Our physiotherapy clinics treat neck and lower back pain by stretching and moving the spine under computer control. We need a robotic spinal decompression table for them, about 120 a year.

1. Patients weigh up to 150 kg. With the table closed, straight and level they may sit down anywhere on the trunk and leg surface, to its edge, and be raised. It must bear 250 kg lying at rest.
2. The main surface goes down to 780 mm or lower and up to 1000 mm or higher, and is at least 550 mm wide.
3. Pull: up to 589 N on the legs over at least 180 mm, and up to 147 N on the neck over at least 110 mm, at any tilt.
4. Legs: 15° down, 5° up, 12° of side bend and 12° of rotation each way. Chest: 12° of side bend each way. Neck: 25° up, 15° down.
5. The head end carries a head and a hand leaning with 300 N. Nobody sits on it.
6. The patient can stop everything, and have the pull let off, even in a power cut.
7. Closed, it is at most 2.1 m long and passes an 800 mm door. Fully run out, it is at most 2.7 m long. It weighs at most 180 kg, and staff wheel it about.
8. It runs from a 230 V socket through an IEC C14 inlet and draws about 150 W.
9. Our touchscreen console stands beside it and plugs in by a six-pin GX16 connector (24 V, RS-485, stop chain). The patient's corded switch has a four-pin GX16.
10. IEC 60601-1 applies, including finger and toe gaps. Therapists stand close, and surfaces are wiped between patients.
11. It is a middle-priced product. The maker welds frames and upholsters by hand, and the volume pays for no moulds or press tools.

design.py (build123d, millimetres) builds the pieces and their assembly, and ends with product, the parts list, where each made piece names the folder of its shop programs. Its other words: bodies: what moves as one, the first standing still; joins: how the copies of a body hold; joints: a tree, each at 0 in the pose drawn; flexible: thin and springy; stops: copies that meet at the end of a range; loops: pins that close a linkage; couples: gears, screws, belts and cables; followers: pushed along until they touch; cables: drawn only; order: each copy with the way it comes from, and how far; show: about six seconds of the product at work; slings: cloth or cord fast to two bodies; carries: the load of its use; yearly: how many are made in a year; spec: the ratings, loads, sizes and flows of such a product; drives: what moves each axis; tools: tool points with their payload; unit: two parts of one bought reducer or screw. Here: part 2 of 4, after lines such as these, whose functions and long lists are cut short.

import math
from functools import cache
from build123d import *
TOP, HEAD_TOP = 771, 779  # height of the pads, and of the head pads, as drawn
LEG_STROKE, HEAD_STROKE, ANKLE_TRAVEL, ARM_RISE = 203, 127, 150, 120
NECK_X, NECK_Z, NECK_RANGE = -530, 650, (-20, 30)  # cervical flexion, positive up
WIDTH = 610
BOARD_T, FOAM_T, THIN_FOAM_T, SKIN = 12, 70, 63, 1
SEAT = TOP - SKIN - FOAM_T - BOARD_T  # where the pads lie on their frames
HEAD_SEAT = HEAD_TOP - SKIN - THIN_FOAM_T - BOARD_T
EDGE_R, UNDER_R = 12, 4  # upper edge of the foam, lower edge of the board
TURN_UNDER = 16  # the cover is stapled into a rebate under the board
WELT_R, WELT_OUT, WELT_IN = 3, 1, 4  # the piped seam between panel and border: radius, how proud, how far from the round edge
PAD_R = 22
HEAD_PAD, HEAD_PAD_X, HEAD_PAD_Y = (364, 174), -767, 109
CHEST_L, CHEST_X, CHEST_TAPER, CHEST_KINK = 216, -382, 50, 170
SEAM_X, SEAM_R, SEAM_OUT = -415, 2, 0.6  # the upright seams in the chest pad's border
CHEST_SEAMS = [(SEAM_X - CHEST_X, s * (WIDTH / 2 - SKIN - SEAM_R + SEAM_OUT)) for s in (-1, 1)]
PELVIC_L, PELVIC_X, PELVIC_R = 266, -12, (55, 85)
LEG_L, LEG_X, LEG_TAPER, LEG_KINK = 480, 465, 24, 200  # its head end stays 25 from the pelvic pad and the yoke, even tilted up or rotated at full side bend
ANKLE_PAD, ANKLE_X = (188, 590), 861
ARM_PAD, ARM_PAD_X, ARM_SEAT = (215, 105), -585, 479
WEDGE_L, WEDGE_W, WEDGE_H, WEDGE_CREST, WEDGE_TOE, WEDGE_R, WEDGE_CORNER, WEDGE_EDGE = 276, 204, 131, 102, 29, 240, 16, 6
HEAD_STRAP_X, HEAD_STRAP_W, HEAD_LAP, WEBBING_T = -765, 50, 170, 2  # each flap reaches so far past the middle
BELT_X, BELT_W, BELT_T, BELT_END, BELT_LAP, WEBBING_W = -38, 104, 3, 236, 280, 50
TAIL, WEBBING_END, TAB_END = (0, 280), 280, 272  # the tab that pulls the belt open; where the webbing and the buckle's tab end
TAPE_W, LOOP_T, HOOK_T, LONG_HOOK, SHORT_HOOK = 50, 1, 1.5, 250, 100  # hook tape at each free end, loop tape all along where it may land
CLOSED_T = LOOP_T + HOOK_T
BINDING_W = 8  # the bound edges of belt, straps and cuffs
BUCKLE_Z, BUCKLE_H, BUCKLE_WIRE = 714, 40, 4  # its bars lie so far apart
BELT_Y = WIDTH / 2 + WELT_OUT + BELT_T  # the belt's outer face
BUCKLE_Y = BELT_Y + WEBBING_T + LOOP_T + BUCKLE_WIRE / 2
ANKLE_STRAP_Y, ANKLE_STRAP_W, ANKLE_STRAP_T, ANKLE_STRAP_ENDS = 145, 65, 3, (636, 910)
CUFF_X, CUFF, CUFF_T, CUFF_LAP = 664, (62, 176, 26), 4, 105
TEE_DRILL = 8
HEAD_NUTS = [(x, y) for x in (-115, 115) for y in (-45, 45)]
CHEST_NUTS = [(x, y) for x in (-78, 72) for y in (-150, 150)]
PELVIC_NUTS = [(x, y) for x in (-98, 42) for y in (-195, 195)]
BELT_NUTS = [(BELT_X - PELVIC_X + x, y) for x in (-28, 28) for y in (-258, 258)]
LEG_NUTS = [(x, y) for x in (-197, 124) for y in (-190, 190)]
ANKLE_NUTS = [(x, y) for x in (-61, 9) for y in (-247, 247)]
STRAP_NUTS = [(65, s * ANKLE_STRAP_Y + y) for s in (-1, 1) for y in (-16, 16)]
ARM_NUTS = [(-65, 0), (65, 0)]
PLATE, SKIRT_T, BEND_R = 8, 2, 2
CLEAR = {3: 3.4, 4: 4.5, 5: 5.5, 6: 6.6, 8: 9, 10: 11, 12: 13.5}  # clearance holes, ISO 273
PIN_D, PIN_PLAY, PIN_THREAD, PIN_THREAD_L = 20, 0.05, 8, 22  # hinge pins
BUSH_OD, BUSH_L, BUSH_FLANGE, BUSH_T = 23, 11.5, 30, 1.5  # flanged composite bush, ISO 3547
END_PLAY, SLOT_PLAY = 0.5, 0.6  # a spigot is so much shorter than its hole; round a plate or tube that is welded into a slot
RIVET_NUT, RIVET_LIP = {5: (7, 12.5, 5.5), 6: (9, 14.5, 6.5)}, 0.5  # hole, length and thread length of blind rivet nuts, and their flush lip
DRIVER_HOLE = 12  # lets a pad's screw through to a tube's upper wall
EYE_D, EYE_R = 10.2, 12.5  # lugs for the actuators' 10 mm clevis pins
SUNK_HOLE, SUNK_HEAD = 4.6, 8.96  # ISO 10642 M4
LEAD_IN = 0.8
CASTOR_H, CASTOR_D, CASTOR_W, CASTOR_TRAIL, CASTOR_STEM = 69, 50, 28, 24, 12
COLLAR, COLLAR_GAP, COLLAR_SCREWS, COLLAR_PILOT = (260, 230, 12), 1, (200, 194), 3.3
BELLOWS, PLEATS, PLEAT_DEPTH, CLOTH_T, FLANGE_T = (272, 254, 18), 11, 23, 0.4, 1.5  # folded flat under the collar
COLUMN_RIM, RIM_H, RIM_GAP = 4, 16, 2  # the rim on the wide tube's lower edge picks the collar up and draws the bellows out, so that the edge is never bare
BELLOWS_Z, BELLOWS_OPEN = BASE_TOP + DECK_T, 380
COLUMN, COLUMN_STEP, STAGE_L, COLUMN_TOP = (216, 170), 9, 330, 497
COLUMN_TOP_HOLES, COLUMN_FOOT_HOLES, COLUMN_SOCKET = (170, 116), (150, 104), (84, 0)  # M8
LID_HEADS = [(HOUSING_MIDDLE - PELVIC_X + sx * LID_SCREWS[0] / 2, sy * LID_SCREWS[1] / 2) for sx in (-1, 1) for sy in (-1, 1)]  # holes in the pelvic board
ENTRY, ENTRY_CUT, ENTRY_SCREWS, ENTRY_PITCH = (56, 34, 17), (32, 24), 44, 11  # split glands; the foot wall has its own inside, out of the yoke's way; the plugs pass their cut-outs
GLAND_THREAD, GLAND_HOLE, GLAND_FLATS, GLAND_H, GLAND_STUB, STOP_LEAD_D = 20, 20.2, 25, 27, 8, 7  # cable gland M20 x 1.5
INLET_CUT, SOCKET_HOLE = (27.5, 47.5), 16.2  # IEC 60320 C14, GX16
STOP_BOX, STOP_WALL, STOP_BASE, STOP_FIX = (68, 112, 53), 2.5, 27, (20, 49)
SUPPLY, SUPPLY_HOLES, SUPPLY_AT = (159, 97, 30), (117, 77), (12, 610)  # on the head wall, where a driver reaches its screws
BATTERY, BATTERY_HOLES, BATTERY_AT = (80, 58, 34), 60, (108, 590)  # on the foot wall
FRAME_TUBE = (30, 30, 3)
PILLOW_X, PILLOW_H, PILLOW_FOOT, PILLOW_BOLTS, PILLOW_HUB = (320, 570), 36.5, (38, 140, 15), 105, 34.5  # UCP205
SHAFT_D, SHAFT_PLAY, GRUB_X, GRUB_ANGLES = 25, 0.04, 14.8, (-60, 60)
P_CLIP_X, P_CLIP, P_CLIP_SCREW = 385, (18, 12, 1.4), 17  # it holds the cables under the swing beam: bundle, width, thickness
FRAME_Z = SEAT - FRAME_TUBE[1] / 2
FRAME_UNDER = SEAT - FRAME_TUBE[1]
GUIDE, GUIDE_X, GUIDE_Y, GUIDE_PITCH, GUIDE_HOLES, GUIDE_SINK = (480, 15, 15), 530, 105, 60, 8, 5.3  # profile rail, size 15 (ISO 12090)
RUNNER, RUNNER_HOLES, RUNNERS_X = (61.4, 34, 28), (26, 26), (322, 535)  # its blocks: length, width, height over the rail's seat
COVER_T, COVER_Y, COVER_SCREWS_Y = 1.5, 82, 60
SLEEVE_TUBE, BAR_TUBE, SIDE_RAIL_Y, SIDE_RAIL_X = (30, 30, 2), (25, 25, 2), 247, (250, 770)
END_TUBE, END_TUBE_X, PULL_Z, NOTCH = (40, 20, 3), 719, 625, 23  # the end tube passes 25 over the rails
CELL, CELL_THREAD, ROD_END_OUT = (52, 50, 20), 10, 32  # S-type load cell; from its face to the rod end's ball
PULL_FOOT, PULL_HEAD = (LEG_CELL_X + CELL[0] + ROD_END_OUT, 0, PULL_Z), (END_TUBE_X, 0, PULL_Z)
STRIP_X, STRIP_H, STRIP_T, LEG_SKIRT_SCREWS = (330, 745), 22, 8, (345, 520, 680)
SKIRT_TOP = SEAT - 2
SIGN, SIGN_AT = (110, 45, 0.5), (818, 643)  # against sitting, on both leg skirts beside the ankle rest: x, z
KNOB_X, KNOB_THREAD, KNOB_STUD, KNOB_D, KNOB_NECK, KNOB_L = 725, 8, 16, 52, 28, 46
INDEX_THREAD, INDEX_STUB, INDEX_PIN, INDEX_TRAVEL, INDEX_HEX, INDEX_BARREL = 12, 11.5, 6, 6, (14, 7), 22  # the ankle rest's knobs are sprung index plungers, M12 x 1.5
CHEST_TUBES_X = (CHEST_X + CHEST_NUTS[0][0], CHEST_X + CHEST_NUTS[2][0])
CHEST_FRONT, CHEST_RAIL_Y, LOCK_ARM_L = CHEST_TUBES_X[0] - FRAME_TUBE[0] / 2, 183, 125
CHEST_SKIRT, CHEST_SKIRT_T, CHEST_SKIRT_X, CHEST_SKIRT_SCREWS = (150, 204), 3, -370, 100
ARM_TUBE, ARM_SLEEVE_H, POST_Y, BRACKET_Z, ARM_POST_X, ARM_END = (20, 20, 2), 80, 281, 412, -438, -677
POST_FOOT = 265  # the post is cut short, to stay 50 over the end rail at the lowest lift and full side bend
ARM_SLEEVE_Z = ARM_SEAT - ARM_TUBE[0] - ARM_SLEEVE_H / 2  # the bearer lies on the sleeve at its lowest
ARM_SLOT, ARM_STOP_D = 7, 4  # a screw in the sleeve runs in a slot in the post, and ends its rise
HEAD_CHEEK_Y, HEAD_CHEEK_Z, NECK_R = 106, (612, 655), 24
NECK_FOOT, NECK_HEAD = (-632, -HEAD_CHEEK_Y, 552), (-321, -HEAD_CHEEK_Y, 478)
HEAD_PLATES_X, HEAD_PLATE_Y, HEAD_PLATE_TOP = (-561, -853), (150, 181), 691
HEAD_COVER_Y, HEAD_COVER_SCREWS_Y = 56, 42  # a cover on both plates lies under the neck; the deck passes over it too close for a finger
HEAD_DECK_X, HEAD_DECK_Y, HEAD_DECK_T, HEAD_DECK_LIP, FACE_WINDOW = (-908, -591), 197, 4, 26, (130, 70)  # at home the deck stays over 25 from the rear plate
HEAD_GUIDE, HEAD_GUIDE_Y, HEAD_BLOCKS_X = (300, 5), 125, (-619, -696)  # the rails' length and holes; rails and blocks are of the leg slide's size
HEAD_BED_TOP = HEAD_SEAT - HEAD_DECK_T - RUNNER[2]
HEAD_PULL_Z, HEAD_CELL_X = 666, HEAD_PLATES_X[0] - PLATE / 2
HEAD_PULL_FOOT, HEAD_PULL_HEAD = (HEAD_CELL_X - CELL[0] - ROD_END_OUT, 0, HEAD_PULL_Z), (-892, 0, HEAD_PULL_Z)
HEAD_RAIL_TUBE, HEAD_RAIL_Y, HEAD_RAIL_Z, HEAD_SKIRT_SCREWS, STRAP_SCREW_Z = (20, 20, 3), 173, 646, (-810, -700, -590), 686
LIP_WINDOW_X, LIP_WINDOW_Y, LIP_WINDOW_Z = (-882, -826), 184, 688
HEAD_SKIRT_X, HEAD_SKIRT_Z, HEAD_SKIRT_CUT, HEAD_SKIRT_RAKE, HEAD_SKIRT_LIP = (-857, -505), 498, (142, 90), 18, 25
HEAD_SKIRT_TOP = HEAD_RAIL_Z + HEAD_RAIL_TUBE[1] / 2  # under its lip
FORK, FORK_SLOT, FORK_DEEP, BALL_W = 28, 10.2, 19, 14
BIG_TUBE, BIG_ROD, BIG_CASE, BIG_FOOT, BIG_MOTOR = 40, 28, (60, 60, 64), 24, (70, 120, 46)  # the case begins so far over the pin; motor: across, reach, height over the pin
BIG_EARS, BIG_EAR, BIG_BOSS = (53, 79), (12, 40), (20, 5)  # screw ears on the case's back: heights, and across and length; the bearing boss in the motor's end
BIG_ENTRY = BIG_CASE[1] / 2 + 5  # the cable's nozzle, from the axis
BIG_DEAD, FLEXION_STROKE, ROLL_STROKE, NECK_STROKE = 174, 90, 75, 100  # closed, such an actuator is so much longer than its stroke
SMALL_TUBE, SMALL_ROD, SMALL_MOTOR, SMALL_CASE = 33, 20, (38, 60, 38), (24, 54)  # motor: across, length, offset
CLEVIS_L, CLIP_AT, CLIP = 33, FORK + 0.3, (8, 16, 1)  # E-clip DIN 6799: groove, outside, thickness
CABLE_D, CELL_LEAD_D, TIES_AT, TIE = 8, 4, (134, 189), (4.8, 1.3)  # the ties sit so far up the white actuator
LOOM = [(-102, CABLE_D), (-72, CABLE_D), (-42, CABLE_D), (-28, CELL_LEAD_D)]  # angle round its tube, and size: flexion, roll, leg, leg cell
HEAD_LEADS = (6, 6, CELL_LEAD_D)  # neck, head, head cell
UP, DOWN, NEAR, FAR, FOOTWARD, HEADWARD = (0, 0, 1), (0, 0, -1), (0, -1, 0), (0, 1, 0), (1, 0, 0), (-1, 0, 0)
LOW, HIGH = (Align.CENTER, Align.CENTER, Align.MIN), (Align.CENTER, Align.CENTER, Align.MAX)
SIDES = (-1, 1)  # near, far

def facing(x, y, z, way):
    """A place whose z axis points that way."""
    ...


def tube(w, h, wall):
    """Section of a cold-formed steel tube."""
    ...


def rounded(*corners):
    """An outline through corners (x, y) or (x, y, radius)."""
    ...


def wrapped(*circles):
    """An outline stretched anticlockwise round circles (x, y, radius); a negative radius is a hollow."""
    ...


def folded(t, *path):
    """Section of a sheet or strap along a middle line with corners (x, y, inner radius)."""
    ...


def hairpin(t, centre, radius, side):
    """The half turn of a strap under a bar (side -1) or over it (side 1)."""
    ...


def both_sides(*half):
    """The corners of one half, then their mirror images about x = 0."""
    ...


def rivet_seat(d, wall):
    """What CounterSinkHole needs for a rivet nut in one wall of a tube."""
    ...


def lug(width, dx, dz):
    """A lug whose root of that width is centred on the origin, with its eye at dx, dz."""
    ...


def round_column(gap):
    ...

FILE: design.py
def make_chest_tube():
    with BuildPart() as cross:
        extrude(Plane.XZ * tube(*FRAME_TUBE), CHEST_RAIL_Y - FRAME_TUBE[0] / 2, both=True)
        with GridLocations(0, 2 * CHEST_NUTS[1][1], 1, 2):
            Hole(CLEAR[6] / 2)
            Cylinder(DRIVER_HOLE / 2, FRAME_TUBE[1], align=HIGH, mode=Mode.SUBTRACT)
    return cross.part


def make_chest_rail():
    x0, x1 = CHEST_FRONT - CHEST_SKIRT_X, CHEST_TUBES_X[1] + FRAME_TUBE[0] / 2 - CHEST_SKIRT_X
    with BuildPart() as rail:
        extrude(Plane.YZ.offset(x0) * tube(*FRAME_TUBE), x1 - x0)
        with Locations(*[facing(s * CHEST_SKIRT_SCREWS / 2, -FRAME_TUBE[0] / 2, 0, NEAR) for s in SIDES]):
            CounterSinkHole(*rivet_seat(5, FRAME_TUBE[2]))
    return rail.part


def make_neck_ear():
    x, z = CHEST_FRONT - NECK_X, FRAME_UNDER - NECK_Z
    with BuildPart() as ear:
        with BuildSketch(Plane.XZ):
            add(wrapped((0, 0, NECK_R), (x + FRAME_TUBE[0] - 7, z - 12, 4), (x + FRAME_TUBE[0] - 3, z, 0), (x, z + FRAME_TUBE[1] - 3, 0)))
            with Locations((x, z)):
                Rectangle(*FRAME_TUBE[:2], align=Align.MIN, mode=Mode.SUBTRACT)
            Circle(PIN_D / 2, mode=Mode.SUBTRACT)
        extrude(amount=PLATE / 2, both=True)
    return ear.part


def make_neck_lug():
    """It hangs under both tubes of the chest frame; its origin lies under the rear one."""
    eye, front = (NECK_HEAD[0] - CHEST_TUBES_X[1], NECK_HEAD[2] - FRAME_UNDER), CHEST_TUBES_X[0] - CHEST_TUBES_X[1]
    with BuildPart() as plate:
        with BuildSketch(Plane.XZ):
            add(wrapped((*eye, EYE_R), (FRAME_TUBE[0] / 2 - 3, -3, 3), (front + 8, -3, 3), (front + 15, -50, 10), (eye[0] - 42, eye[1] + 32, -31)))
            with Locations(eye):
                Circle(EYE_D / 2, mode=Mode.SUBTRACT)
        extrude(amount=PLATE / 2, both=True)
    return plate.part


def make_chest_skirt():
    with BuildPart() as skirt:
        with BuildSketch(Plane.XZ):
            with Locations((0, SKIRT_TOP - FRAME_Z)):
                RectangleRounded(*CHEST_SKIRT, 12, align=(Align.CENTER, Align.MAX))
            with GridLocations(CHEST_SKIRT_SCREWS, 0, 2, 1):
                Circle(CLEAR[5] / 2, mode=Mode.SUBTRACT)
        extrude(amount=CHEST_SKIRT_T / 2, both=True)
    return skirt.part


def mitred(length):
    """Armrest tube along Z from its mitre, which passes through the origin and faces +X."""
    with BuildPart() as leg:
        extrude(Plane.XY.offset(-ARM_TUBE[0]) * tube(*ARM_TUBE), length + ARM_TUBE[0])
        split(bisect_by=Plane((0, 0, 0), z_dir=(-1, 0, 1)))
    return leg.part


def make_arm_riser():
    return mitred(FRAME_UNDER - BRACKET_Z)


def make_arm_bracket():
    return mitred(POST_Y - BAR_TUBE[0] / 2 - CHEST_RAIL_Y)


def arm_slot():
    """In the wall that faces the head; its lower end meets the stop screw."""
    with BuildSketch() as slot:
        with Locations((0, ARM_SEAT - ARM_TUBE[0] / 2 - ARM_SLEEVE_Z + ARM_RISE + ARM_STOP_D / 2)):
            RectangleRounded(ARM_SLOT, ARM_RISE + ARM_STOP_D + 2, 2.6, align=(Align.CENTER, Align.MAX))
    return Plane.YZ.offset(ARM_TUBE[0] / 2) * slot.sketch


def make_arm_post():
    with BuildPart() as post:
        add(mitred(ARM_SEAT - ARM_TUBE[0] / 2 - POST_FOOT))
        extrude(arm_slot(), -ARM_TUBE[2], mode=Mode.SUBTRACT)
    return post.part


def make_arm_bearer():
    with BuildPart() as bearer:
        add(mitred(ARM_POST_X - ARM_END))
        with Locations(*[facing(0, 0, ARM_POST_X - ARM_PAD_X - x, FOOTWARD) for x, _ in ARM_NUTS]):
            Hole(CLEAR[6] / 2)
            Cylinder(DRIVER_HOLE / 2, ARM_TUBE[1], align=LOW, mode=Mode.SUBTRACT)
    return bearer.part


def make_arm_sleeve():
    with BuildPart() as sleeve:
        extrude(tube(*BAR_TUBE), ARM_SLEEVE_H / 2, both=True)
        with Locations(facing(0, -BAR_TUBE[0] / 2, 0, NEAR)):
            Hole(CLEAR[KNOB_THREAD] / 2, 2 * BAR_TUBE[2])
        with Locations(facing(-BAR_TUBE[0] / 2, 0, 0, HEADWARD)):
            Hole(ARM_STOP_D / 2, 2 * BAR_TUBE[2])  # M4
    return sleeve.part


def make_knob_nut():
    with BuildPart() as nut:
        with BuildSketch(Plane.XZ):
            RectangleRounded(BAR_TUBE[0] - 6, 30, 3)
            Circle(KNOB_THREAD / 2, mode=Mode.SUBTRACT)  # M8
        extrude(amount=STRIP_T / 2, both=True)
    return nut.part


# ---------------------------------------------------------------- head frame, deck and skirts; the frame's plates have their origin level with the neck axis
def head_cheek_outline():
    front, (low, top) = HEAD_PLATES_X[1] + PLATE / 2 - NECK_X, (z - NECK_Z for z in HEAD_CHEEK_Z)
    with BuildSketch() as outline:
        Circle(NECK_R)
        Polygon((0, top), (front, top), (front, low), (-2 * NECK_R, low), (0, 4 - NECK_R), align=None)
        Circle(BUSH_OD / 2, mode=Mode.SUBTRACT)
    return outline.sketch


def make_head_cheek():
    with BuildPart() as cheek:
        extrude(Plane.XZ * head_cheek_outline(), PLATE / 2, both=True)
    return cheek.part


def make_head_lever():
    """The near cheek, with the arm that the neck actuator pushes."""
    eye, low = (NECK_FOOT[0] - NECK_X, NECK_FOOT[2] - NECK_Z), HEAD_CHEEK_Z[0] - NECK_Z
    with BuildPart() as lever:
        with BuildSketch(Plane.XZ):
            add(head_cheek_outline())
            with Locations((eye[0] - 42, low)):
                add(lug(64, 42, eye[1] - low))
        extrude(amount=PLATE / 2, both=True)
    return lever.part


def head_plate_outline():
    """Beside the cover it stays just under the guide rails, so that their blocks pass over it."""
    (y0, y1), low, top = HEAD_PLATE_Y, HEAD_CHEEK_Z[0] - NECK_Z, HEAD_PLATE_TOP - NECK_Z
    rail, bed, step = HEAD_RAIL_Z - NECK_Z, HEAD_BED_TOP - 1 - NECK_Z, HEAD_COVER_Y + 8
    return rounded(*both_sides((HEAD_CHEEK_Y + 14, low, 8), (y1, rail - 14, 4), (y1, rail + 9, 3), (y0, rail + 9, 3), (y0, bed, 3), (step, bed, 3), (step, top, 6)))


def make_head_rear_plate():
    with BuildPart() as plate:
        with BuildSketch(Plane.YZ):
            add(head_plate_outline())
            with Locations(*[(s * HEAD_CHEEK_Y, HEAD_CHEEK_Z[1] - NECK_Z) for s in SIDES]):
                Rectangle(PLATE + SLOT_PLAY, 2 * NECK_R, align=(Align.CENTER, Align.MAX), mode=Mode.SUBTRACT)
            with Locations((0, HEAD_PULL_Z - NECK_Z)):
                Circle(CLEAR[CELL_THREAD] / 2, mode=Mode.SUBTRACT)
        extrude(amount=PLATE / 2, both=True)
        with Locations((0, 0, HEAD_PLATE_TOP - NECK_Z)), GridLocations(0, 2 * HEAD_COVER_SCREWS_Y, 1, 2):
            Hole(4 / 2, 12)  # M4
    return plate.part


def make_head_front_plate():
    with BuildPart() as plate:
        with BuildSketch(Plane.YZ):
            add(head_plate_outline())
            with Locations((0, HEAD_PULL_Z - NOTCH - NECK_Z)):
                RectangleRounded(2 * NOTCH, 4 * NOTCH, 10, align=(Align.CENTER, Align.MIN), mode=Mode.SUBTRACT)
        extrude(amount=PLATE / 2, both=True)
        with Locations((0, 0, HEAD_PLATE_TOP - NECK_Z)), GridLocations(0, 2 * HEAD_COVER_SCREWS_Y, 1, 2):
            Hole(4 / 2, 12)  # M4
    return plate.part


def make_head_slide_cover():
    """It lies between the pads' screws, over the load cell and the drive; the notch keeps it a finger gap from the deck's lug."""
    span = HEAD_PLATES_X[0] - HEAD_PLATES_X[1]
    with BuildPart() as cover:
        with BuildSketch():
            RectangleRounded(span + 12, 2 * HEAD_COVER_Y, 4)
            with GridLocations(span, 2 * HEAD_COVER_SCREWS_Y, 2, 2):
                Circle(CLEAR[4] / 2, mode=Mode.SUBTRACT)
            with Locations((-span / 2, 0)):
                RectangleRounded(NOTCH, 2 * NOTCH, 4, mode=Mode.SUBTRACT)
        extrude(amount=COVER_T)
    return cover.part


def make_head_bed_tube():
    """Its top is kept free of welds and coat: the rail lies on it. The far rail's screws are tightened last, while the deck is run along."""
    length = HEAD_PLATES_X[1] + PLATE / 2 - HEAD_CELL_X
    with BuildPart() as bed:
        extrude(Plane.YZ * tube(*FRAME_TUBE), length)
        with Locations((length / 2, 0, FRAME_TUBE[1] / 2)), GridLocations(GUIDE_PITCH, 0, HEAD_GUIDE[1], 1):
            Hole(4 / 2, 2 * FRAME_TUBE[2])  # M4
    return bed.part


def make_head_rail():
    with BuildPart() as rail:
        extrude(Plane.YZ * tube(*HEAD_RAIL_TUBE), HEAD_PLATES_X[1] + PLATE / 2 - HEAD_CELL_X)
        with Locations(*[(x - HEAD_CELL_X, 0, HEAD_RAIL_TUBE[1] / 2) for x in HEAD_SKIRT_SCREWS]):
            CounterSinkHole(*rivet_seat(5, HEAD_RAIL_TUBE[2]))
    return rail.part


def make_head_deck():
    """A channel under both head pads; its origin lies between their middles."""
    y, x0 = HEAD_DECK_Y - HEAD_DECK_T / 2, HEAD_DECK_X[0] - HEAD_PAD_X
    with BuildPart() as deck:
        extrude(Plane.YZ.offset(x0) * folded(HEAD_DECK_T, *both_sides((y, -HEAD_DECK_LIP), (y, -HEAD_DECK_T / 2, HEAD_DECK_T))), HEAD_DECK_X[1] - HEAD_DECK_X[0], dir=FOOTWARD)
        with BuildSketch():
            with GridLocations(0, 2 * HEAD_PAD_Y, 1, 2):
                with Locations(*HEAD_NUTS):
                    Circle(CLEAR[6] / 2)
                with Locations((-30, 0)):
                    RectangleRounded(*FACE_WINDOW, 15)
        extrude(amount=-HEAD_DECK_T, mode=Mode.SUBTRACT)
        with Locations(*[(x - HEAD_PAD_X, s * HEAD_GUIDE_Y) for x in HEAD_BLOCKS_X for s in SIDES]), GridLocations(*RUNNER_HOLES, 2, 2):
            CounterSinkHole(SUNK_HOLE / 2, SUNK_HEAD / 2, HEAD_DECK_T, 90)
        with Locations(*[facing(HEAD_STRAP_X - HEAD_PAD_X, s * HEAD_DECK_Y, STRAP_SCREW_Z - HEAD_SEAT, FAR) for s in SIDES]):
            Hole(4 / 2, HEAD_DECK_T)  # M4
        with Locations(*[(sum(LIP_WINDOW_X) / 2 - HEAD_PAD_X, s * HEAD_DECK_Y, LIP_WINDOW_Z - HEAD_SEAT) for s in SIDES]):
            Box(LIP_WINDOW_X[1] - LIP_WINDOW_X[0], 2 * (HEAD_DECK_Y - LIP_WINDOW_Y), HEAD_DECK_LIP, align=LOW, mode=Mode.SUBTRACT)
    return deck.part


def make_deck_lug():
    with BuildPart() as plate:
        extrude(Plane.XZ * lug(2 * EYE_R + 1, 0, HEAD_PULL_Z - HEAD_SEAT + HEAD_DECK_T), PLATE / 2, both=True)
    return plate.part


def make_near_head_skirt():
    """Its origin lies on the head rail's top, just over the neck axis."""
    (x0, x1), low = (x - NECK_X for x in HEAD_SKIRT_X), HEAD_SKIRT_Z - HEAD_SKIRT_TOP
    y = -(HEAD_RAIL_TUBE[0] + SKIRT_T) / 2
    with BuildPart() as skirt:
        extrude(Plane.YZ.offset(x0) * folded(SKIRT_T, (y, low), (y, SKIRT_T / 2, BEND_R), (y + HEAD_SKIRT_LIP, SKIRT_T / 2)), x1 - x0, dir=FOOTWARD)
        with BuildSketch(Plane.XZ):
            add(rounded((x0, 10), (x0, low + HEAD_SKIRT_CUT[1], 15), (x0 + HEAD_SKIRT_CUT[0], low, 30), (x1 - HEAD_SKIRT_RAKE, low, 12), (x1, -HEAD_RAIL_TUBE[1], 30), (x1, 10)))
        extrude(amount=2 * HEAD_SKIRT_LIP, both=True, mode=Mode.INTERSECT)
        with Locations(*[(x - NECK_X, 0) for x in HEAD_SKIRT_SCREWS]):
            Hole(CLEAR[5] / 2, 2 * SKIRT_T)
    return skirt.part


def make_far_head_skirt():
    with BuildPart() as skirt:
        add(mirror(make_near_head_skirt(), Plane.XZ, mode=Mode.PRIVATE))
    return skirt.part


# ---------------------------------------------------------------- pads: each is a board, a foam and a cover, about the middle of the board's underside
def plain_plan(size):
    with BuildSketch() as plan:
        RectangleRounded(*size, PAD_R)
    return plan.sketch


def tapered_plan(length, taper, kink):
    """A pad whose head-end corners are cut back."""
    x, y = length / 2, WIDTH / 2
    half = [(x, y, PAD_R), (taper - x, y, PAD_R), (-x, kink, 150)]
    return rounded(*half, *[(a, -b, r) for a, b, r in reversed(half)])


def pelvic_plan():
    x, y = PELVIC_L / 2, WIDTH / 2
    return rounded((x, y, PELVIC_R[1]), (-x, y, PELVIC_R[0]), (-x, -y, PELVIC_R[0]), (x, -y, PELVIC_R[1]))


def inset(plan, by):
    with BuildSketch() as smaller:
        add(plan)
        if by:
            offset(amount=-by)
    return smaller.sketch


def pad_board(plan, nuts):
    with BuildPart() as board:
        extrude(Plane.XY.offset(SKIN) * inset(plan, SKIN), BOARD_T - SKIN)
        fillet(board.edges().group_by(Axis.Z)[0], UNDER_R)
        extrude(inset(plan, TURN_UNDER + SKIN), SKIN)
        with Locations(*nuts):
            Hole(TEE_DRILL / 2)
    return board.part


def pad_foam(plan, height):
    with BuildPart() as foam:
        extrude(Plane.XY.offset(BOARD_T) * inset(plan, SKIN), height)
        fillet(foam.edges().group_by(Axis.Z)[-1], EDGE_R)
    return foam.part


def piping(path, out):
    with BuildPart() as cord:
        with BuildSketch(Plane(path @ 0, z_dir=path % 0)):
            Circle(WELT_R + out)
        sweep(path=path)
    return cord.part


def pad_shape(plan, height, out, seams=()):
    """The upholstered shape with its piping: out is 0 for the cover's inside and SKIN for its outside."""
    top = BOARD_T + height
    with BuildPart() as shape:
        extrude(Plane.XY.offset(SKIN - out) * inset(plan, SKIN - out), top - SKIN + 2 * out)
        fillet(shape.edges().group_by(Axis.Z)[-1], EDGE_R + out)
        fillet(shape.edges().group_by(Axis.Z)[0], UNDER_R + out)
        add(piping((Plane.XY.offset(top - EDGE_R - WELT_IN) * inset(plan, SKIN + WELT_R - WELT_OUT)).wire(), out))
        for x, y in seams:
            foot = SKIN + UNDER_R + SEAM_R
            with Locations((x, y, foot)):
                Sphere(SEAM_R + out)
                Cylinder(SEAM_R + out, top - EDGE_R - WELT_IN - foot, align=LOW)
    return shape.part


def pad_cover(plan, height, seams=()):
    with BuildPart() as cover:
        add(pad_shape(plan, height, SKIN, seams))
        add(pad_shape(plan, height, 0, seams), mode=Mode.SUBTRACT)
        extrude(inset(plan, TURN_UNDER), SKIN, mode=Mode.SUBTRACT)
    return cover.part


def head_plan():
    return plain_plan(HEAD_PAD)


def make_head_board():
    return pad_board(head_plan(), HEAD_NUTS)


def make_head_foam():
    return pad_foam(head_plan(), THIN_FOAM_T)


def make_head_cover():
    return pad_cover(head_plan(), THIN_FOAM_T)


def chest_plan():
    return tapered_plan(CHEST_L, CHEST_TAPER, CHEST_KINK)


def make_chest_board():
    return pad_board(chest_plan(), CHEST_NUTS)


def make_chest_foam():
    return pad_foam(chest_plan(), FOAM_T)


def make_chest_cover():
    return pad_cover(chest_plan(), FOAM_T, CHEST_SEAMS)


def make_pelvic_board():
    return pad_board(pelvic_plan(), PELVIC_NUTS + BELT_NUTS + LID_HEADS)


def make_pelvic_foam():
    return pad_foam(pelvic_plan(), FOAM_T)


def make_pelvic_cover():
    return pad_cover(pelvic_plan(), FOAM_T)


def leg_plan():
    return tapered_plan(LEG_L, LEG_TAPER, LEG_KINK)


def make_leg_board():
    return pad_board(leg_plan(), LEG_NUTS)


def make_leg_foam():
    return pad_foam(leg_plan(), FOAM_T)


def make_leg_cover():
    return pad_cover(leg_plan(), FOAM_T)


def ankle_plan():
    return plain_plan(ANKLE_PAD)


def make_ankle_board():
    return pad_board(ankle_plan(), ANKLE_NUTS + STRAP_NUTS)


def make_ankle_foam():
    return pad_foam(ankle_plan(), FOAM_T)


def make_ankle_cover():
    return pad_cover(ankle_plan(), FOAM_T)


def arm_plan():
    return plain_plan(ARM_PAD)


def make_arm_board():
    return pad_board(arm_plan(), ARM_NUTS)


def make_arm_foam():
    return pad_foam(arm_plan(), THIN_FOAM_T)


def make_arm_cover():
    return pad_cover(arm_plan(), THIN_FOAM_T)


# ---------------------------------------------------------------- wedges, about the foot of the back face
def wedge_profile():
    r = WEDGE_CORNER
    return rounded((0, 0, r), (WEDGE_L, 0, r), (WEDGE_L, WEDGE_TOE, r), (WEDGE_CREST, WEDGE_H, WEDGE_R), (0, WEDGE_H, r))


def wedge_shape(out, piped=True):
    half = WEDGE_W / 2 - SKIN
    with BuildPart() as shape:
        extrude(Plane.XZ * inset(wedge_profile(), SKIN - out), half + out, both=True)
        fillet(shape.edges().group_by(Axis.Y)[0] + shape.edges().group_by(Axis.Y)[-1], WEDGE_EDGE + out)
        for s in SIDES if piped else ():
            add(piping((Plane.XZ.offset(s * (half + WELT_OUT - WELT_R)) * inset(wedge_profile(), SKIN + WEDGE_EDGE + WELT_IN)).wire(), out))
    return shape.part


def sole_outline():
    with BuildSketch() as outline:
        with Locations((WEDGE_L / 2, 0)):
            RectangleRounded(WEDGE_L - 3 * TURN_UNDER, WEDGE_W - 3 * TURN_UNDER, 6)
    return outline.sketch


def make_wedge_foam():
    return wedge_shape(0, piped=False)


def make_wedge_cover():
    with BuildPart() as cover:
        add(wedge_shape(SKIN))
        add(wedge_shape(0), mode=Mode.SUBTRACT)
        extrude(sole_outline(), SKIN, mode=Mode.SUBTRACT)
    return cover.part


def make_wedge_sole():
    with BuildPart() as sole:
        extrude(sole_outline(), SKIN)
    return sole.part


# ---------------------------------------------------------------- straps, each with its origin level with its pad's top
def head_flap(side, layer):
    """From the deck's lip up and over both head pads; layer 1 closes on layer 0 by hook-and-loop tape."""
    y, screw, top = side * (HEAD_DECK_Y + WEBBING_T / 2), STRAP_SCREW_Z - HEAD_TOP, WEBBING_T / 2 + layer * (WEBBING_T + CLOSED_T)
    with BuildPart() as flap:
        extrude(Plane.YZ * folded(WEBBING_T, (y, screw - 12), (y, top, EDGE_R + SKIN), (-side * HEAD_LAP, top)), HEAD_STRAP_W / 2, both=True)
        with Locations(facing(0, 0, screw, FAR)):
            Hole(CLEAR[4] / 2)
    return flap.part


def make_far_head_strap():
    return head_flap(1, 0)


def make_near_head_strap():
    return head_flap(-1, 1)


def make_head_strap_binding():
    y, top = -HEAD_DECK_Y - WEBBING_T - SKIN / 2, 2 * WEBBING_T + CLOSED_T + SKIN / 2
    with BuildPart() as binding:
        extrude(Plane.YZ * folded(SKIN, (HEAD_LAP, top), (y, top, EDGE_R + SKIN + WEBBING_T), (y, STRAP_SCREW_Z - HEAD_TOP)), BINDING_W / 2, both=True)
    return binding.part


def belt_flap(side, layer):
    """From under the pelvic pad round its edge and nearly across it; layer 1 lies on layer 0."""
    y, under, top = side * (WIDTH / 2 + WELT_OUT + BELT_T / 2), SEAT - TOP - BELT_T / 2, (layer + 0.5) * BELT_T
    with BuildPart() as flap:
        extrude(Plane.YZ * folded(BELT_T, (side * BELT_END, under), (y, under, BELT_T), (y, top, EDGE_R + SKIN), (-side * BELT_LAP, top)), BELT_W / 2, both=True)
        with Locations(*[(PELVIC_X + a - BELT_X, b, under) for a, b in BELT_NUTS if b * side > 0]):
            Hole(CLEAR[6] / 2, BELT_T)
    return flap.part


def make_far_belt():
    return belt_flap(1, 0)


def make_near_belt():
    return belt_flap(-1, 1)


def make_belt_binding():
    y, top = -BELT_Y - SKIN / 2, 2 * BELT_T + SKIN / 2
    with BuildPart() as binding:
        extrude(Plane.YZ * folded(SKIN, (BELT_LAP, top), (y, top, EDGE_R + SKIN + BELT_T), (y, SEAT + BELT_T - TOP)), BINDING_W / 2, both=True)
    return binding.part


def through_buckle(t, inside, start, end):
    """Section of a strip that lies so far from the buckle's upper bar: from start over the near edge, round the bar, and back to y = end."""
    bar, r, gap = BUCKLE_Z + BUCKLE_H / 2 - TOP, EDGE_R + SKIN + BELT_T + WEBBING_T + LOOP_T, inside + t / 2
    top, turn = 2 * BELT_T + WEBBING_T + LOOP_T, BUCKLE_WIRE / 2 + gap
    back = top + HOOK_T - LOOP_T + gap
    with BuildSketch() as section:
        add(folded(t, *start, (turn - BUCKLE_Y, top - gap, r - inside - t), (turn - BUCKLE_Y, bar)))
        add(hairpin(t, (-BUCKLE_Y, bar), BUCKLE_WIRE / 2 + inside, -1))
        add(folded(t, (-turn - BUCKLE_Y, bar), (-turn - BUCKLE_Y, back, r + inside), (end, back)))
    return Plane.YZ * section.sketch


def make_belt_webbing():
    """Sewn to the far flap, it crosses both flaps, turns round the buckle's upper bar and closes on itself, over a pelvis that adds up to 370 to its way."""
    y, top = BELT_Y + WEBBING_T / 2, 2 * BELT_T + WEBBING_T / 2
    with BuildPart() as webbing:
        extrude(through_buckle(WEBBING_T, LOOP_T, [(y, SEAT + BELT_T - TOP), (y, top, EDGE_R + SKIN + BELT_T)], WEBBING_END), WEBBING_W / 2, both=True)
    return webbing.part


def make_belt_loop_tape():
    """It lines the webbing's whole fold, up to the hook tape."""
    with BuildPart() as strip:
        extrude(through_buckle(LOOP_T, 0, [(WEBBING_END, 2 * BELT_T + WEBBING_T + LOOP_T / 2)], WEBBING_END - LONG_HOOK), TAPE_W / 2, both=True)
    return strip.part

def make_buckle_tab():
    """It is doubled round the buckle's lower bar, and both ends are sewn to the near flap under the pad."""
    t, bar, r = WEBBING_T, BUCKLE_Z - BUCKLE_H / 2 - TOP, 2 * BELT_T
    y, under = BUCKLE_Y - (BUCKLE_WIRE + t) / 2, SEAT - TOP - BELT_T - t / 2
    out = y + BUCKLE_WIRE + t
    with BuildPart() as tab:
        with BuildSketch(Plane.YZ):
            add(folded(t, (-TAB_END, under), (-y, under, r), (-y, bar)))
            add(hairpin(t, (-BUCKLE_Y, bar), BUCKLE_WIRE / 2, 1))
            add(folded(t, (-out, bar), (-out, under - t - 0.2, r + t), (-TAB_END, under - t - 0.2)))
        extrude(amount=WEBBING_W / 2, both=True)
    return tab.part


def make_belt_tail():
    with BuildPart() as tail:
        with BuildSketch():
            RectangleRounded(WEBBING_W, TAIL[1] - TAIL[0], 4, align=(Align.CENTER, Align.MIN))
        extrude(amount=ANKLE_STRAP_T)
    return tail.part


def make_ankle_strap():
    x, t, under = ANKLE_PAD[0] / 2 + WELT_OUT + ANKLE_STRAP_T / 2, ANKLE_STRAP_T, SEAT - TOP - ANKLE_STRAP_T / 2
    start, end = (a - ANKLE_X for a in ANKLE_STRAP_ENDS)
    with BuildPart() as strap:
        extrude(Plane.XZ * folded(t, (start, LOOP_T + t / 2), (x, LOOP_T + t / 2, EDGE_R + SKIN), (x, under, UNDER_R + SKIN), (end, under)), ANKLE_STRAP_W / 2, both=True)
        with Locations(*[(a, b - ANKLE_STRAP_Y, under) for a, b in STRAP_NUTS[2:]]):
            Hole(CLEAR[6] / 2, t)
    return strap.part


def make_strap_binding():
    x, top = ANKLE_PAD[0] / 2 + WELT_OUT + ANKLE_STRAP_T + SKIN / 2, LOOP_T + ANKLE_STRAP_T + SKIN / 2
    with BuildPart() as binding:
        extrude(Plane.XZ * folded(SKIN, (CUFF_X + CUFF[0] / 2 + 1 - ANKLE_X, top), (x, top, EDGE_R + SKIN + ANKLE_STRAP_T), (x, SEAT + UNDER_R + SKIN - TOP)), BINDING_W / 2, both=True)
    return binding.part


def make_ankle_cuff():
    """A padded band, sewn to the strap in its middle and lying flat, with one end closed over the other by hook-and-loop tape."""
    y, t = (CUFF[1] - CUFF_T) / 2, CUFF_T
    top, tongue = CUFF[2] - t / 2, CUFF[2] - 1.5 * t - CLOSED_T
    with BuildPart() as cuff:
        extrude(Plane.YZ * folded(t, (CUFF_LAP - y, tongue), (-y, tongue, t), (-y, t / 2, t), (y, t / 2, t), (y, top, t), (-y, top)), CUFF[0] / 2, both=True)
    return cuff.part


def make_short_loop_tape():
    """It runs from the cuff's inner end round its outside and over the strap's sewn end, so that the cuff closes on any girth from 190 to 360."""
    y, r, tongue = (CUFF[1] + LOOP_T) / 2, 2 * CUFF_T, CUFF[2] - CUFF_T - HOOK_T - LOOP_T / 2
    high, low, edge, ramp = -LOOP_T / 2, -ANKLE_STRAP_T - LOOP_T / 2, ANKLE_STRAP_W / 2 + 2, 10
    path = [(CUFF_LAP - (CUFF[1] - CUFF_T) / 2, tongue), (-y, tongue, r), (-y, high, r), (-edge - ramp, high, 2), (-edge, low, 2), (edge, low, 2), (edge + ramp, high, 2), (CUFF[1] / 2 - r, high)]
    with BuildPart() as strip:
        extrude(Plane.YZ * folded(LOOP_T, *path), TAPE_W / 2, both=True)
    return strip.part


def make_cuff_binding():
    with BuildPart() as binding:
        with BuildSketch():
            RectangleRounded(CUFF[0], CUFF[1] - 4 * CUFF_T, 3)
            RectangleRounded(CUFF[0] - 2 * BINDING_W, CUFF[1] - 4 * CUFF_T - 2 * BINDING_W, 2, mode=Mode.SUBTRACT)
        extrude(amount=SKIN)
    return binding.part


# ---------------------------------------------------------------- bought units
def make_castor_head():
    with BuildPart() as head:
        Cylinder(18, 4, align=HIGH)
        Cylinder(CASTOR_STEM / 2, 12, align=LOW)
        Cylinder(6, 9.4, align=HIGH)  # king pin, riveted under the fork
        with Locations((0, 0, -7.4)):
            Cylinder(8.5, 2, align=HIGH)
    return head.part


def make_castor_fork():
    axle, inside = (CASTOR_TRAIL, CASTOR_D / 2 - CASTOR_H), CASTOR_W / 2 + 1
    with BuildPart() as fork:
        with BuildSketch(Plane.XY.offset(-4.2)):
            Circle(20)
            Rectangle(34, 2 * inside + 6)
            Circle(6.1, mode=Mode.SUBTRACT)
        extrude(amount=-3)
        for s in SIDES:
            extrude(Plane.XZ.offset(s * (inside + 1.5)) * wrapped((*axle, 9), (17, -7, 0), (-17, -7, 0), (-10, -22, 5)), 1.5, both=True)
        with BuildSketch(Plane.XZ):  # brake pedal
            Polygon((17, -4.2), (17, -7.2), (40, -16), (62, -16), (62, -13), (41, -13), align=None)
        extrude(amount=12, both=True)
        with Locations(facing(axle[0], 0, axle[1], FAR)):
            Cylinder(6, 2 * inside + 12)
            Cylinder(6, 2 * inside, mode=Mode.SUBTRACT)
            Cylinder(4, 2 * inside)
    return fork.part


def make_castor_wheel():
    with BuildPart() as wheel:
        with Locations(facing(CASTOR_TRAIL, 0, CASTOR_D / 2 - CASTOR_H, FAR)):
            Cylinder(CASTOR_D / 2, CASTOR_W)
            fillet(wheel.edges().filter_by(GeomType.CIRCLE), 5)
            Cylinder(8, CASTOR_W + 1.6)
            Hole(4.1)
    return wheel.part


def column_stage(step, closed):
    """One tube of the column, standing on the origin; step counts inward from the widest."""
    size = [s - 2 * step * COLUMN_STEP for s in COLUMN]
    with BuildPart() as stage:
        with BuildSketch():
            RectangleRounded(*size, 4)
            RectangleRounded(*[s - 2 * COLUMN_STEP + 0.3 for s in size], 3, mode=Mode.SUBTRACT)  # bore over the slide pads
        extrude(amount=STAGE_L)
        if closed:
            with BuildSketch(Plane.XY.offset(STAGE_L if closed > 0 else 0)):
                RectangleRounded(*size, 4)
            extrude(amount=-closed * 14)
    return stage.part


def make_column_outer():
    with BuildPart() as outer:
        add(column_stage(0, 1))
        with BuildSketch(Plane.XY.offset(BELLOWS_Z + BELLOWS[2] - COLUMN_TOP + STAGE_L)):
            add(round_column(COLUMN_RIM))
            add(round_column(-2), mode=Mode.SUBTRACT)
        extrude(amount=-RIM_H)
        with Locations((0, 0, STAGE_L)):
            with GridLocations(*COLUMN_TOP_HOLES, 2, 2):
                Hole(8 / 2, 14)
            with Locations(COLUMN_SOCKET):
                Cylinder(8, PLATE, align=LOW)  # six-pin DIN socket
    return outer.part


def make_column_middle():
    with BuildPart() as middle:
        add(column_stage(1, 0))
        with Locations((0, 0, STAGE_L - 12)):
            Box(COLUMN[0], COLUMN[1], 12, align=LOW, mode=Mode.SUBTRACT)
    return middle.part


def make_column_inner():
    with BuildPart() as inner:
        add(column_stage(2, -1))
        with GridLocations(*COLUMN_FOOT_HOLES, 2, 2):
            Hole(8 / 2, 14)
    return inner.part


def make_column_bellows():
    """Folded flat, standing on its self-adhesive foot, with its upper flange."""
    length, width, height = BELLOWS
    pitch = (height - FLANGE_T - CLOTH_T) / PLEATS
    with BuildSketch() as from_outside:
        Rectangle(length, width)
        Rectangle(length - 2 * (PLEAT_DEPTH - CLOTH_T), width - 2 * (PLEAT_DEPTH - CLOTH_T), mode=Mode.SUBTRACT)
    with BuildSketch() as from_inside:
        Rectangle(length - 2 * CLOTH_T, width - 2 * CLOTH_T)
    with BuildPart() as bellows:
        Box(*BELLOWS, align=LOW)
        Box(length - 2 * PLEAT_DEPTH, width - 2 * PLEAT_DEPTH, height - FLANGE_T, align=LOW, mode=Mode.SUBTRACT)
        for n in range(2 * PLEATS):
            extrude(Plane.XY.offset(CLOTH_T + n * pitch / 2) * (from_inside if n % 2 else from_outside).sketch, pitch / 2 - CLOTH_T, mode=Mode.SUBTRACT)
        extrude(round_column(COLUMN_RIM + RIM_GAP), height, mode=Mode.SUBTRACT)
        with GridLocations(*COLLAR_SCREWS, 2, 2):
            Hole(CLEAR[4] / 2)
    return bellows.part


def forked(slot):
    """An actuator's fork about its pin, which runs along Y; the actuator lies toward +Z."""
    with BuildPart() as fork:
        with Locations(facing(0, 0, 0, FAR)):
            Cylinder(EYE_R, FORK)
        Box(2 * EYE_R, FORK, FORK_DEEP + 3, align=LOW)
        Box(2 * FORK, slot, 2 * FORK_DEEP, mode=Mode.SUBTRACT)
        with Locations(facing(0, 0, 0, FAR)):
            Hole(EYE_D / 2)
    return fork.part


def push_rod(d, length):
    """About its pin, pointing back along -Z."""
    with BuildPart() as rod:
        add(forked(FORK_SLOT), rotation=(0, 180, 0))
        with Locations((0, 0, -FORK_DEEP)):
            Cylinder(d / 2, length - FORK_DEEP, align=HIGH)
    return rod.part


def big_actuator(stroke, fork_turn=0, entry=-1):
    """Worm gear case, crosswise motor and outer tube, about the rear pin; such units are sold with the fork either way round."""
    d, reach, height = BIG_MOTOR
    top, closed = BIG_FOOT + BIG_CASE[2], BIG_DEAD + stroke
    with BuildPart() as case:
        with Locations((0, 0, BIG_FOOT)):
            Box(*BIG_CASE, align=LOW)
        fillet(case.edges(), 12)
        with Locations(*[facing(2 - BIG_CASE[0] / 2, 0, z, NEAR) for z in BIG_EARS]):
            Cylinder(BIG_EAR[0] / 2, BIG_EAR[1])
            with Locations((0, 0, BIG_EAR[1] / 2)):
                Hole(BIG_EAR[0] / 4, 2)
        with BuildSketch(Plane.XZ):
            Polygon((0, FORK_DEEP), (FORK / 2, FORK_DEEP), (BIG_TUBE / 2 - 3, BIG_FOOT), (BIG_TUBE / 2 + 7, top), (BIG_TUBE / 2 + 3, top + 16), (BIG_TUBE / 2, top + 16),
                    (BIG_TUBE / 2, closed - 40), (BIG_TUBE / 2 + 2, closed - 40), (BIG_TUBE / 2 + 2, closed - 24), (0, closed - 24), align=None)
        revolve(axis=Axis.Z)
        with BuildSketch(Plane.XY.offset(height)):  # the motor can, with its clamp ring and sunk end
            add(rounded((20, 0), (reach - 8, 0), (reach - 8, d / 2 - 11), (reach, d / 2 - 8), (reach, d / 2, 4), (48, d / 2), (48, d / 2 - 2), (45, d / 2 - 2), (45, d / 2 + 1, 1.5), (34, d / 2 + 1, 3), (34, d / 2 - 10), (20, d / 2 - 10)))
        revolve(axis=Axis((0, 0, height), FOOTWARD))
        with Locations(facing(reach - 8, 0, height, FOOTWARD)):
            Cylinder(BIG_BOSS[0] / 2, BIG_BOSS[1], align=LOW)
        add(forked(FORK_SLOT), rotation=(0, 0, fork_turn))
        with Locations((0, entry * BIG_ENTRY, height + 6)):
            Cylinder(8, 30)  # cable entry
        with Locations((0, 0, top - 20)):
            Cylinder(BIG_ROD / 2 + 0.1, closed, align=LOW, mode=Mode.SUBTRACT)
    return case.part


def big_rod(stroke):
    return push_rod(BIG_ROD, BIG_DEAD + stroke - BIG_FOOT - BIG_CASE[2] + 18)


def make_flexion_actuator():
    return big_actuator(FLEXION_STROKE)


def make_flexion_actuator_rod():
    return big_rod(FLEXION_STROKE)


def make_roll_actuator():
    return big_actuator(ROLL_STROKE, fork_turn=90, entry=1)


def make_roll_actuator_rod():
    return big_rod(ROLL_STROKE)


def make_neck_actuator():
    return big_actuator(NECK_STROKE)


def make_neck_actuator_rod():
    return big_rod(NECK_STROKE)


def small_actuator(closed):
    """Spur gear case with the motor beside the tube, about the rear pin."""
    d, length, aside = SMALL_MOTOR
    with BuildPart() as case:
        with BuildSketch(Plane.XY.offset(SMALL_CASE[0])):
            with Locations((0, aside / 2)):
                SlotCenterToCenter(aside, d + 6, rotation=90)
        extrude(amount=SMALL_CASE[1] - SMALL_CASE[0])
        fillet(case.edges().group_by(Axis.Z)[0], 3)
        with Locations((0, 0, FORK_DEEP)):
            Cylinder(EYE_R, SMALL_CASE[0] - FORK_DEEP, align=LOW)
        add(forked(BALL_W + 0.4))
        with Locations((0, 0, SMALL_CASE[1])):
            Cylinder(SMALL_TUBE / 2, closed - SMALL_CASE[1] - FORK_DEEP - 5, align=LOW)
            with Locations((0, aside)):
                Cylinder(d / 2, length, align=LOW)
            Cylinder(SMALL_ROD / 2 + 0.1, closed, align=LOW, mode=Mode.SUBTRACT)
    return case.part


def make_leg_actuator():
    return small_actuator(math.dist(PULL_FOOT, PULL_HEAD))


def make_leg_actuator_rod():
    return push_rod(SMALL_ROD, math.dist(PULL_FOOT, PULL_HEAD) - SMALL_CASE[1] - 1)


def make_head_actuator():
    return small_actuator(math.dist(HEAD_PULL_FOOT, HEAD_PULL_HEAD))


def make_head_actuator_rod():
    return push_rod(SMALL_ROD, math.dist(HEAD_PULL_FOOT, HEAD_PULL_HEAD) - SMALL_CASE[1] - 1)


def make_load_cell():
    """S-type, along Z about its middle, M10 at both ends."""
    length, width, t = CELL
    with BuildPart() as cell:
        with BuildSketch(Plane.YZ):
            Rectangle(width, length - 2)
            for s in SIDES:
                with Locations((s * 8, s * 8.5)):
                    Rectangle(width - 10, 2, mode=Mode.SUBTRACT)
            Circle(5, mode=Mode.SUBTRACT)
        extrude(amount=t / 2, both=True)
        for s in SIDES:
            with Locations(facing(0, 0, s * length / 2, (0, 0, s))):
                Cylinder(t / 2, 1, align=HIGH)
                Hole(CELL_THREAD / 2, 16.5)
    return cell.part


def make_rod_end():
    """M10, about its ball, with the stud along -Z."""
    with BuildPart() as end:
        with Locations(facing(0, 0, 0, FAR)):
            Cylinder(14, 10.5)
            Cylinder(6.5, BALL_W)
        with Locations((0, 0, -10)):
            Cylinder(CELL_THREAD / 2, ROD_END_OUT + 4, align=HIGH)
        with Locations(facing(0, 0, 0, FAR)):
            Hole(10 / 2)
    return end.part


def make_clevis_pin():
    with BuildPart() as pin:
        Cylinder(9.95 / 2, CLEVIS_L, align=HIGH)
        chamfer(pin.edges().sort_by(Axis.Z)[0], LEAD_IN)
        Cylinder(8, 3, align=LOW)
        with BuildSketch(Plane.XY.offset(-CLIP_AT)):
            Circle(10 / 2)
            Circle(CLIP[0] / 2, mode=Mode.SUBTRACT)
        extrude(amount=-CLIP[2] - 0.05, mode=Mode.SUBTRACT)
    return pin.part


def make_e_clip():
    groove, across, t = CLIP
    with BuildPart() as clip:
        with BuildSketch():
            Circle(across / 2)
            Circle(groove / 2, mode=Mode.SUBTRACT)
            Polygon((0, 0.42 * groove), (0, -0.42 * groove), (across / 2, -0.42 * groove), (across / 2, 0.42 * groove), align=None, mode=Mode.SUBTRACT)
        extrude(amount=t)
    return clip.part


def make_bush():
    with BuildPart() as bush:
        Cylinder(BUSH_OD / 2, BUSH_L - BUSH_T, align=HIGH)
        Cylinder(BUSH_FLANGE / 2, BUSH_T, align=LOW)
        Hole(PIN_D / 2)
    return bush.part


def make_pillow_block():
    """UCP205 with its outer ring, about the shaft, which runs along X."""
    with BuildPart() as block:
        with BuildSketch(Plane.XY.offset(-PILLOW_H)):
            RectangleRounded(*PILLOW_FOOT[:2], 11)
            with GridLocations(0, PILLOW_BOLTS, 1, 2):
                SlotOverall(18, 13, rotation=90, mode=Mode.SUBTRACT)
        extrude(amount=PILLOW_FOOT[2])
        extrude(Plane.YZ * wrapped((0, 0, PILLOW_HUB), (-38, 7 - PILLOW_H, 0), (38, 7 - PILLOW_H, 0)), 11.5, both=True)
        with Locations(Rot(40, 0, 0)):
            Cylinder(3, PILLOW_HUB + 6, align=LOW)  # grease nipple
        with Locations(facing(0, 0, 0, FOOTWARD)):
            Hole(17)
            Cylinder(19, 8, mode=Mode.SUBTRACT)
    return block.part


def make_pillow_ring():
    with BuildPart() as ring:
        with Locations(facing(-14.3, 0, 0, FOOTWARD)):
            Cylinder(16.85, 34.1, align=LOW)
        with Locations(facing(0, 0, 0, FOOTWARD)):
            Cylinder(18.95, 7.9)  # the row of balls
            Hole(SHAFT_D / 2)
        with Locations(*[Pos(GRUB_X, 0, 0) * Rot(angle, 0, 0) for angle in GRUB_ANGLES]):
            Cylinder(6 / 2, 17, align=LOW, mode=Mode.SUBTRACT)  # M6 grub screws
    return ring.part


def guide_section(play):
    w, waist, h = GUIDE[1] / 2 + play, GUIDE[1] / 2 - 2 + play, GUIDE[2]
    return Plane.YZ * rounded(*both_sides((w, 0), (w, 6.8), (waist, 8.7), (waist, 10.2), (w, 12), (w, h + play)))


def guide_rail(length, holes):
    with BuildPart() as rail:
        extrude(guide_section(0), length / 2, both=True)
        with Locations((0, 0, GUIDE[2])), GridLocations(GUIDE_PITCH, 0, holes, 1):
            CounterBoreHole(CLEAR[4] / 2, 7.5 / 2, GUIDE_SINK)
    return rail.part


def make_guide_rail():
    return guide_rail(GUIDE[0], GUIDE_HOLES)


def make_head_guide_rail():
    return guide_rail(*HEAD_GUIDE)


def make_guide_block():
    """A steel block between two end caps; its origin lies on the rail's seat."""
    length, width, height = RUNNER
    with BuildPart() as block:
        with Locations((0, 0, 4.3)):
            Box(length - 22, width, height - 4.3, align=LOW)
            Box(length, width - 1, height - 5.5, align=LOW)
        extrude(guide_section(0.03), length, both=True, mode=Mode.SUBTRACT)
        with Locations((0, 0, height)), GridLocations(*RUNNER_HOLES, 2, 2):
            Hole(4 / 2, 5)
    return block.part


def knob_profile(*stem):
    """Half of a white knob; stem: its corners from the axis to the foot of the neck."""
    r, neck = KNOB_D / 2, KNOB_NECK / 2
    return Plane.XZ * rounded(*stem, (neck, stem[-1][1], 2), (neck, KNOB_L - 16, 8), (r, KNOB_L - 9, 3), (r, KNOB_L, 4), (r - 8, KNOB_L, 1), (r - 10, KNOB_L - 3), (r - 12, KNOB_L - 1, 2), (0, KNOB_L))


def make_knob():
    with BuildPart() as knob:
        revolve(knob_profile((0, -KNOB_STUD), (KNOB_THREAD / 2, -KNOB_STUD), (KNOB_THREAD / 2, 0)), Axis.Z)
    return knob.part


def make_index_body():
    with BuildPart() as body:
        with BuildSketch():
            RegularPolygon(INDEX_HEX[0] / 2, 6, major_radius=False)
        extrude(amount=INDEX_HEX[1])
        Cylinder(INDEX_THREAD / 2, INDEX_STUB, align=HIGH)
        Cylinder(INDEX_THREAD / 2, INDEX_BARREL, align=LOW)
        Hole(INDEX_PIN / 2 + 0.02)
    return body.part


def make_index_knob():
    """With its pin out; the hollow neck covers the body."""
    tip, pin, hollow = -INDEX_STUB - INDEX_TRAVEL, INDEX_PIN / 2, INDEX_HEX[0] / 2 + 2
    with BuildPart() as knob:
        revolve(knob_profile((0, tip), (pin - 0.5, tip), (pin, tip + 0.5), (pin, INDEX_BARREL), (hollow, INDEX_BARREL), (hollow, 0.5)), Axis.Z)
    return knob.part


def make_tee_nut():
    with BuildPart() as nut:
        Cylinder(19 / 2, 1.3, align=LOW)
        Cylinder(TEE_DRILL / 2, 7.7, align=HIGH)  # its four prongs are left off
        Hole(6 / 2)
    return nut.part


def rivet_nut(d):
    across, length, threaded = RIVET_NUT[d]
    with BuildPart() as insert:
        Cylinder(across / 2, length, align=HIGH)  # the bulge that setting raises behind the wall is left off
        Cone(across / 2, across / 2 + RIVET_LIP, RIVET_LIP, align=HIGH)
        Hole(d / 2)
        Hole(d / 2 + 0.3, length - threaded)
    return insert.part


def tube_plug(w, h, wall):
    with BuildPart() as plug:
        with BuildSketch():
            RectangleRounded(w, h, wall + 1)
        extrude(amount=3)
        with BuildSketch():
            RectangleRounded(w - 2 * wall, h - 2 * wall, 1)
        extrude(amount=-10)
    return plug.part


def make_tube_plug():
    return tube_plug(*ARM_TUBE)


def make_cradle_plug():
    return tube_plug(*FRAME_TUBE)


def make_buckle():
    """A welded loop of round wire."""
    with BuildPart() as buckle:
        with BuildSketch(Plane.XZ, mode=Mode.PRIVATE) as loop:
            RectangleRounded(WEBBING_W + 2 * BUCKLE_WIRE, BUCKLE_H, BUCKLE_WIRE - 0.5)
        path = loop.sketch.wire()
        with BuildSketch(Plane(path @ 0, z_dir=path % 0)):
            Circle(BUCKLE_WIRE / 2)
        sweep(path=path)
    return buckle.part


@cache
def tape(length, t):
    with BuildPart() as strip:
        Box(TAPE_W, length, t, align=LOW)
    return strip.part


def make_p_clip():
    """Drawn closed, lying on the origin, with its bundle along Y."""
    d, width, t = P_CLIP
    with BuildPart() as clip:
        with BuildSketch(Plane.XZ):
            Rectangle(P_CLIP_SCREW + width / 2, 2 * t, align=Align.MIN)
            with Locations((0, d / 2 + t)):
                Circle(d / 2 + t)
                Circle(d / 2, mode=Mode.SUBTRACT)
        extrude(amount=width / 2, both=True)
        with Locations((P_CLIP_SCREW, 0)):
            Hole(5.3 / 2)
    return clip.part


def make_seat_sign():
    with BuildPart() as sign:
        with BuildSketch():
            RectangleRounded(*SIGN[:2], 4)
        extrude(amount=SIGN[2])
    return sign.part


def in_loom(angle, d):
    return tuple(Vector((BIG_TUBE + d) / 2, 0).rotate(Axis.Z, angle))[:2]


def cable_tie(bundle, lock):
    """Drawn tight round circles (x, y, radius), with its lock at that place."""
    with BuildPart() as tie:
        with BuildSketch():
            add(wrapped(*[(x, y, r + TIE[1]) for x, y, r in bundle]))
            with Locations(lock):
                RectangleRounded(6, 8, 1)
            add(wrapped(*bundle), mode=Mode.SUBTRACT)
        extrude(amount=TIE[0] / 2, both=True)
    return tie.part


def make_cable_tie():
    return cable_tie([(0, 0, BIG_TUBE / 2), *[(*in_loom(angle, d), d / 2) for angle, d in LOOM[:3]]], Rot(0, 0, 195) * Pos(BIG_TUBE / 2 + 3, 0))


def in_bundle(n):
    """The loom's cables, two by two."""
    return (n // 2 - 0.5) * CABLE_D, (0.5 - n % 2) * CABLE_D


def make_loom_tie():
    return cable_tie([(*in_bundle(n), LOOM[n][1] / 2) for n in (0, 1, 3, 2)], Pos(-CABLE_D - 3, 0))


def grommets(count):
    """Four cables pass in two rows, fewer in one."""
    return [p.position for p in GridLocations(ENTRY_PITCH, ENTRY_PITCH, *((2, 2) if count == 4 else (count, 1))).locations]


def split_gland(screw_hole, *cables):
    """A two-part frame whose slit grommets grip each cable; it lies on the wall at the origin, long side along X."""
    with BuildPart() as frame:
        with BuildSketch():
            RectangleRounded(*ENTRY[:2], 5)
        extrude(amount=ENTRY[2])
        with Locations((0, 0, ENTRY[2])):
            Box(*ENTRY_CUT, 2, mode=Mode.SUBTRACT)
        with GridLocations(ENTRY_SCREWS, 0, 2, 1):
            Hole(screw_hole / 2)
        for place, d in zip(grommets(len(cables)), cables):
            with Locations(place):
                Hole(d / 2)
    return frame.part


def make_foot_gland():
    return split_gland(4, *[d for _, d in LOOM])


def make_head_gland():
    return split_gland(CLEAR[4], *HEAD_LEADS)


def make_cable_gland():
    """Its hexagon lies on the wall at the origin, and its thread points to -Z."""
    with BuildPart() as gland:
        Cylinder(GLAND_THREAD / 2, GLAND_STUB, align=HIGH)
        Cylinder(GLAND_THREAD / 2 + 1, GLAND_H, align=LOW)
        fillet(gland.edges().sort_by(Axis.Z)[-1], 5)
        with BuildSketch(Plane.XY, Plane.XY.offset(12)):
            RegularPolygon(GLAND_FLATS / 2, 6, major_radius=False)
        extrude(amount=6.5)
        Hole(STOP_LEAD_D / 2)
    return gland.part


def make_battery():
    """On its base, with the lead at -X."""
    with BuildPart() as pack:
        Box(*BATTERY, align=LOW)
        fillet(pack.edges().filter_by(Axis.Z), 4)
        with GridLocations(BATTERY_HOLES, 0, 2, 1):
            Hole(3 / 2, 4)
    return pack.part


def make_power_supply():
    """On its base, with the terminals at +X."""
    with BuildPart() as supply:
        Box(*SUPPLY, align=LOW)
        with Locations((SUPPLY[0] / 2, 0, SUPPLY[2])):
            Box(34, SUPPLY[1], 24, mode=Mode.SUBTRACT)
        with Locations((SUPPLY[0] / 2 - 8, 0, SUPPLY[2] - 12)), GridLocations(0, 9.5, 1, 7):
            Cylinder(3.5, 3, align=LOW)
        with Locations((-8, 0, SUPPLY[2])), GridLocations(12, 0, 10, 1):
            Box(4, SUPPLY[1] - 24, 2, mode=Mode.SUBTRACT)
        with GridLocations(*SUPPLY_HOLES, 2, 2):
            Hole(3 / 2, 4)
    return supply.part


def make_mains_inlet():
    """The flange's back lies on the origin, and the cord comes from +Z."""
    w, h = INLET_CUT
    with BuildPart() as inlet:
        Box(w + 3.5, h + 4, 3, align=LOW)
        with BuildSketch():
            RectangleRounded(w - 0.2, h - 0.2, 1)
        extrude(amount=-24)
        extrude(Plane.XZ * rounded(*both_sides((w / 2 + 0.5, -SKIRT_T), (w / 2 - 0.2, -9))), 5, both=True)  # snaps
        with BuildSketch(Plane.XY.offset(3)):
            add(rounded(*both_sides((12, -21.5, 1), (12, -11), (7, -5.5))))
            with Locations((0, 14)):
                Rectangle(20, 13)
        extrude(amount=-17, mode=Mode.SUBTRACT)
        with Locations((-7, -15.5, -14), (7, -15.5, -14), (0, -11.5, -14)):
            Box(2, 4, 14, align=LOW)
        with Locations((0, 0.3, 3)):
            Box(24, 8, 0.8, align=LOW)  # fuse drawer
    return inlet.part


def make_mains_rocker():
    with BuildPart() as rocker:
        extrude(Plane.XZ.offset(-14) * rounded((-10, -14), (10, -14), (10, 4), (0, 4), (-10, 7)), 6.5, both=True)
    return rocker.part


def stop_shell(start, end):
    """One half of the stop's box, from its closed face to its rim."""
    (w, h, _), inward = STOP_BOX, math.copysign(STOP_WALL, end - start)
    with BuildPart() as shell:
        with BuildSketch(Plane.XY.offset(start)):
            RectangleRounded(w, h, 5)
        extrude(amount=end - start)
        with BuildSketch(Plane.XY.offset(start + inward)):
            RectangleRounded(w - 2 * STOP_WALL, h - 2 * STOP_WALL, 3)
        extrude(amount=end - start, mode=Mode.SUBTRACT)
    return shell.part
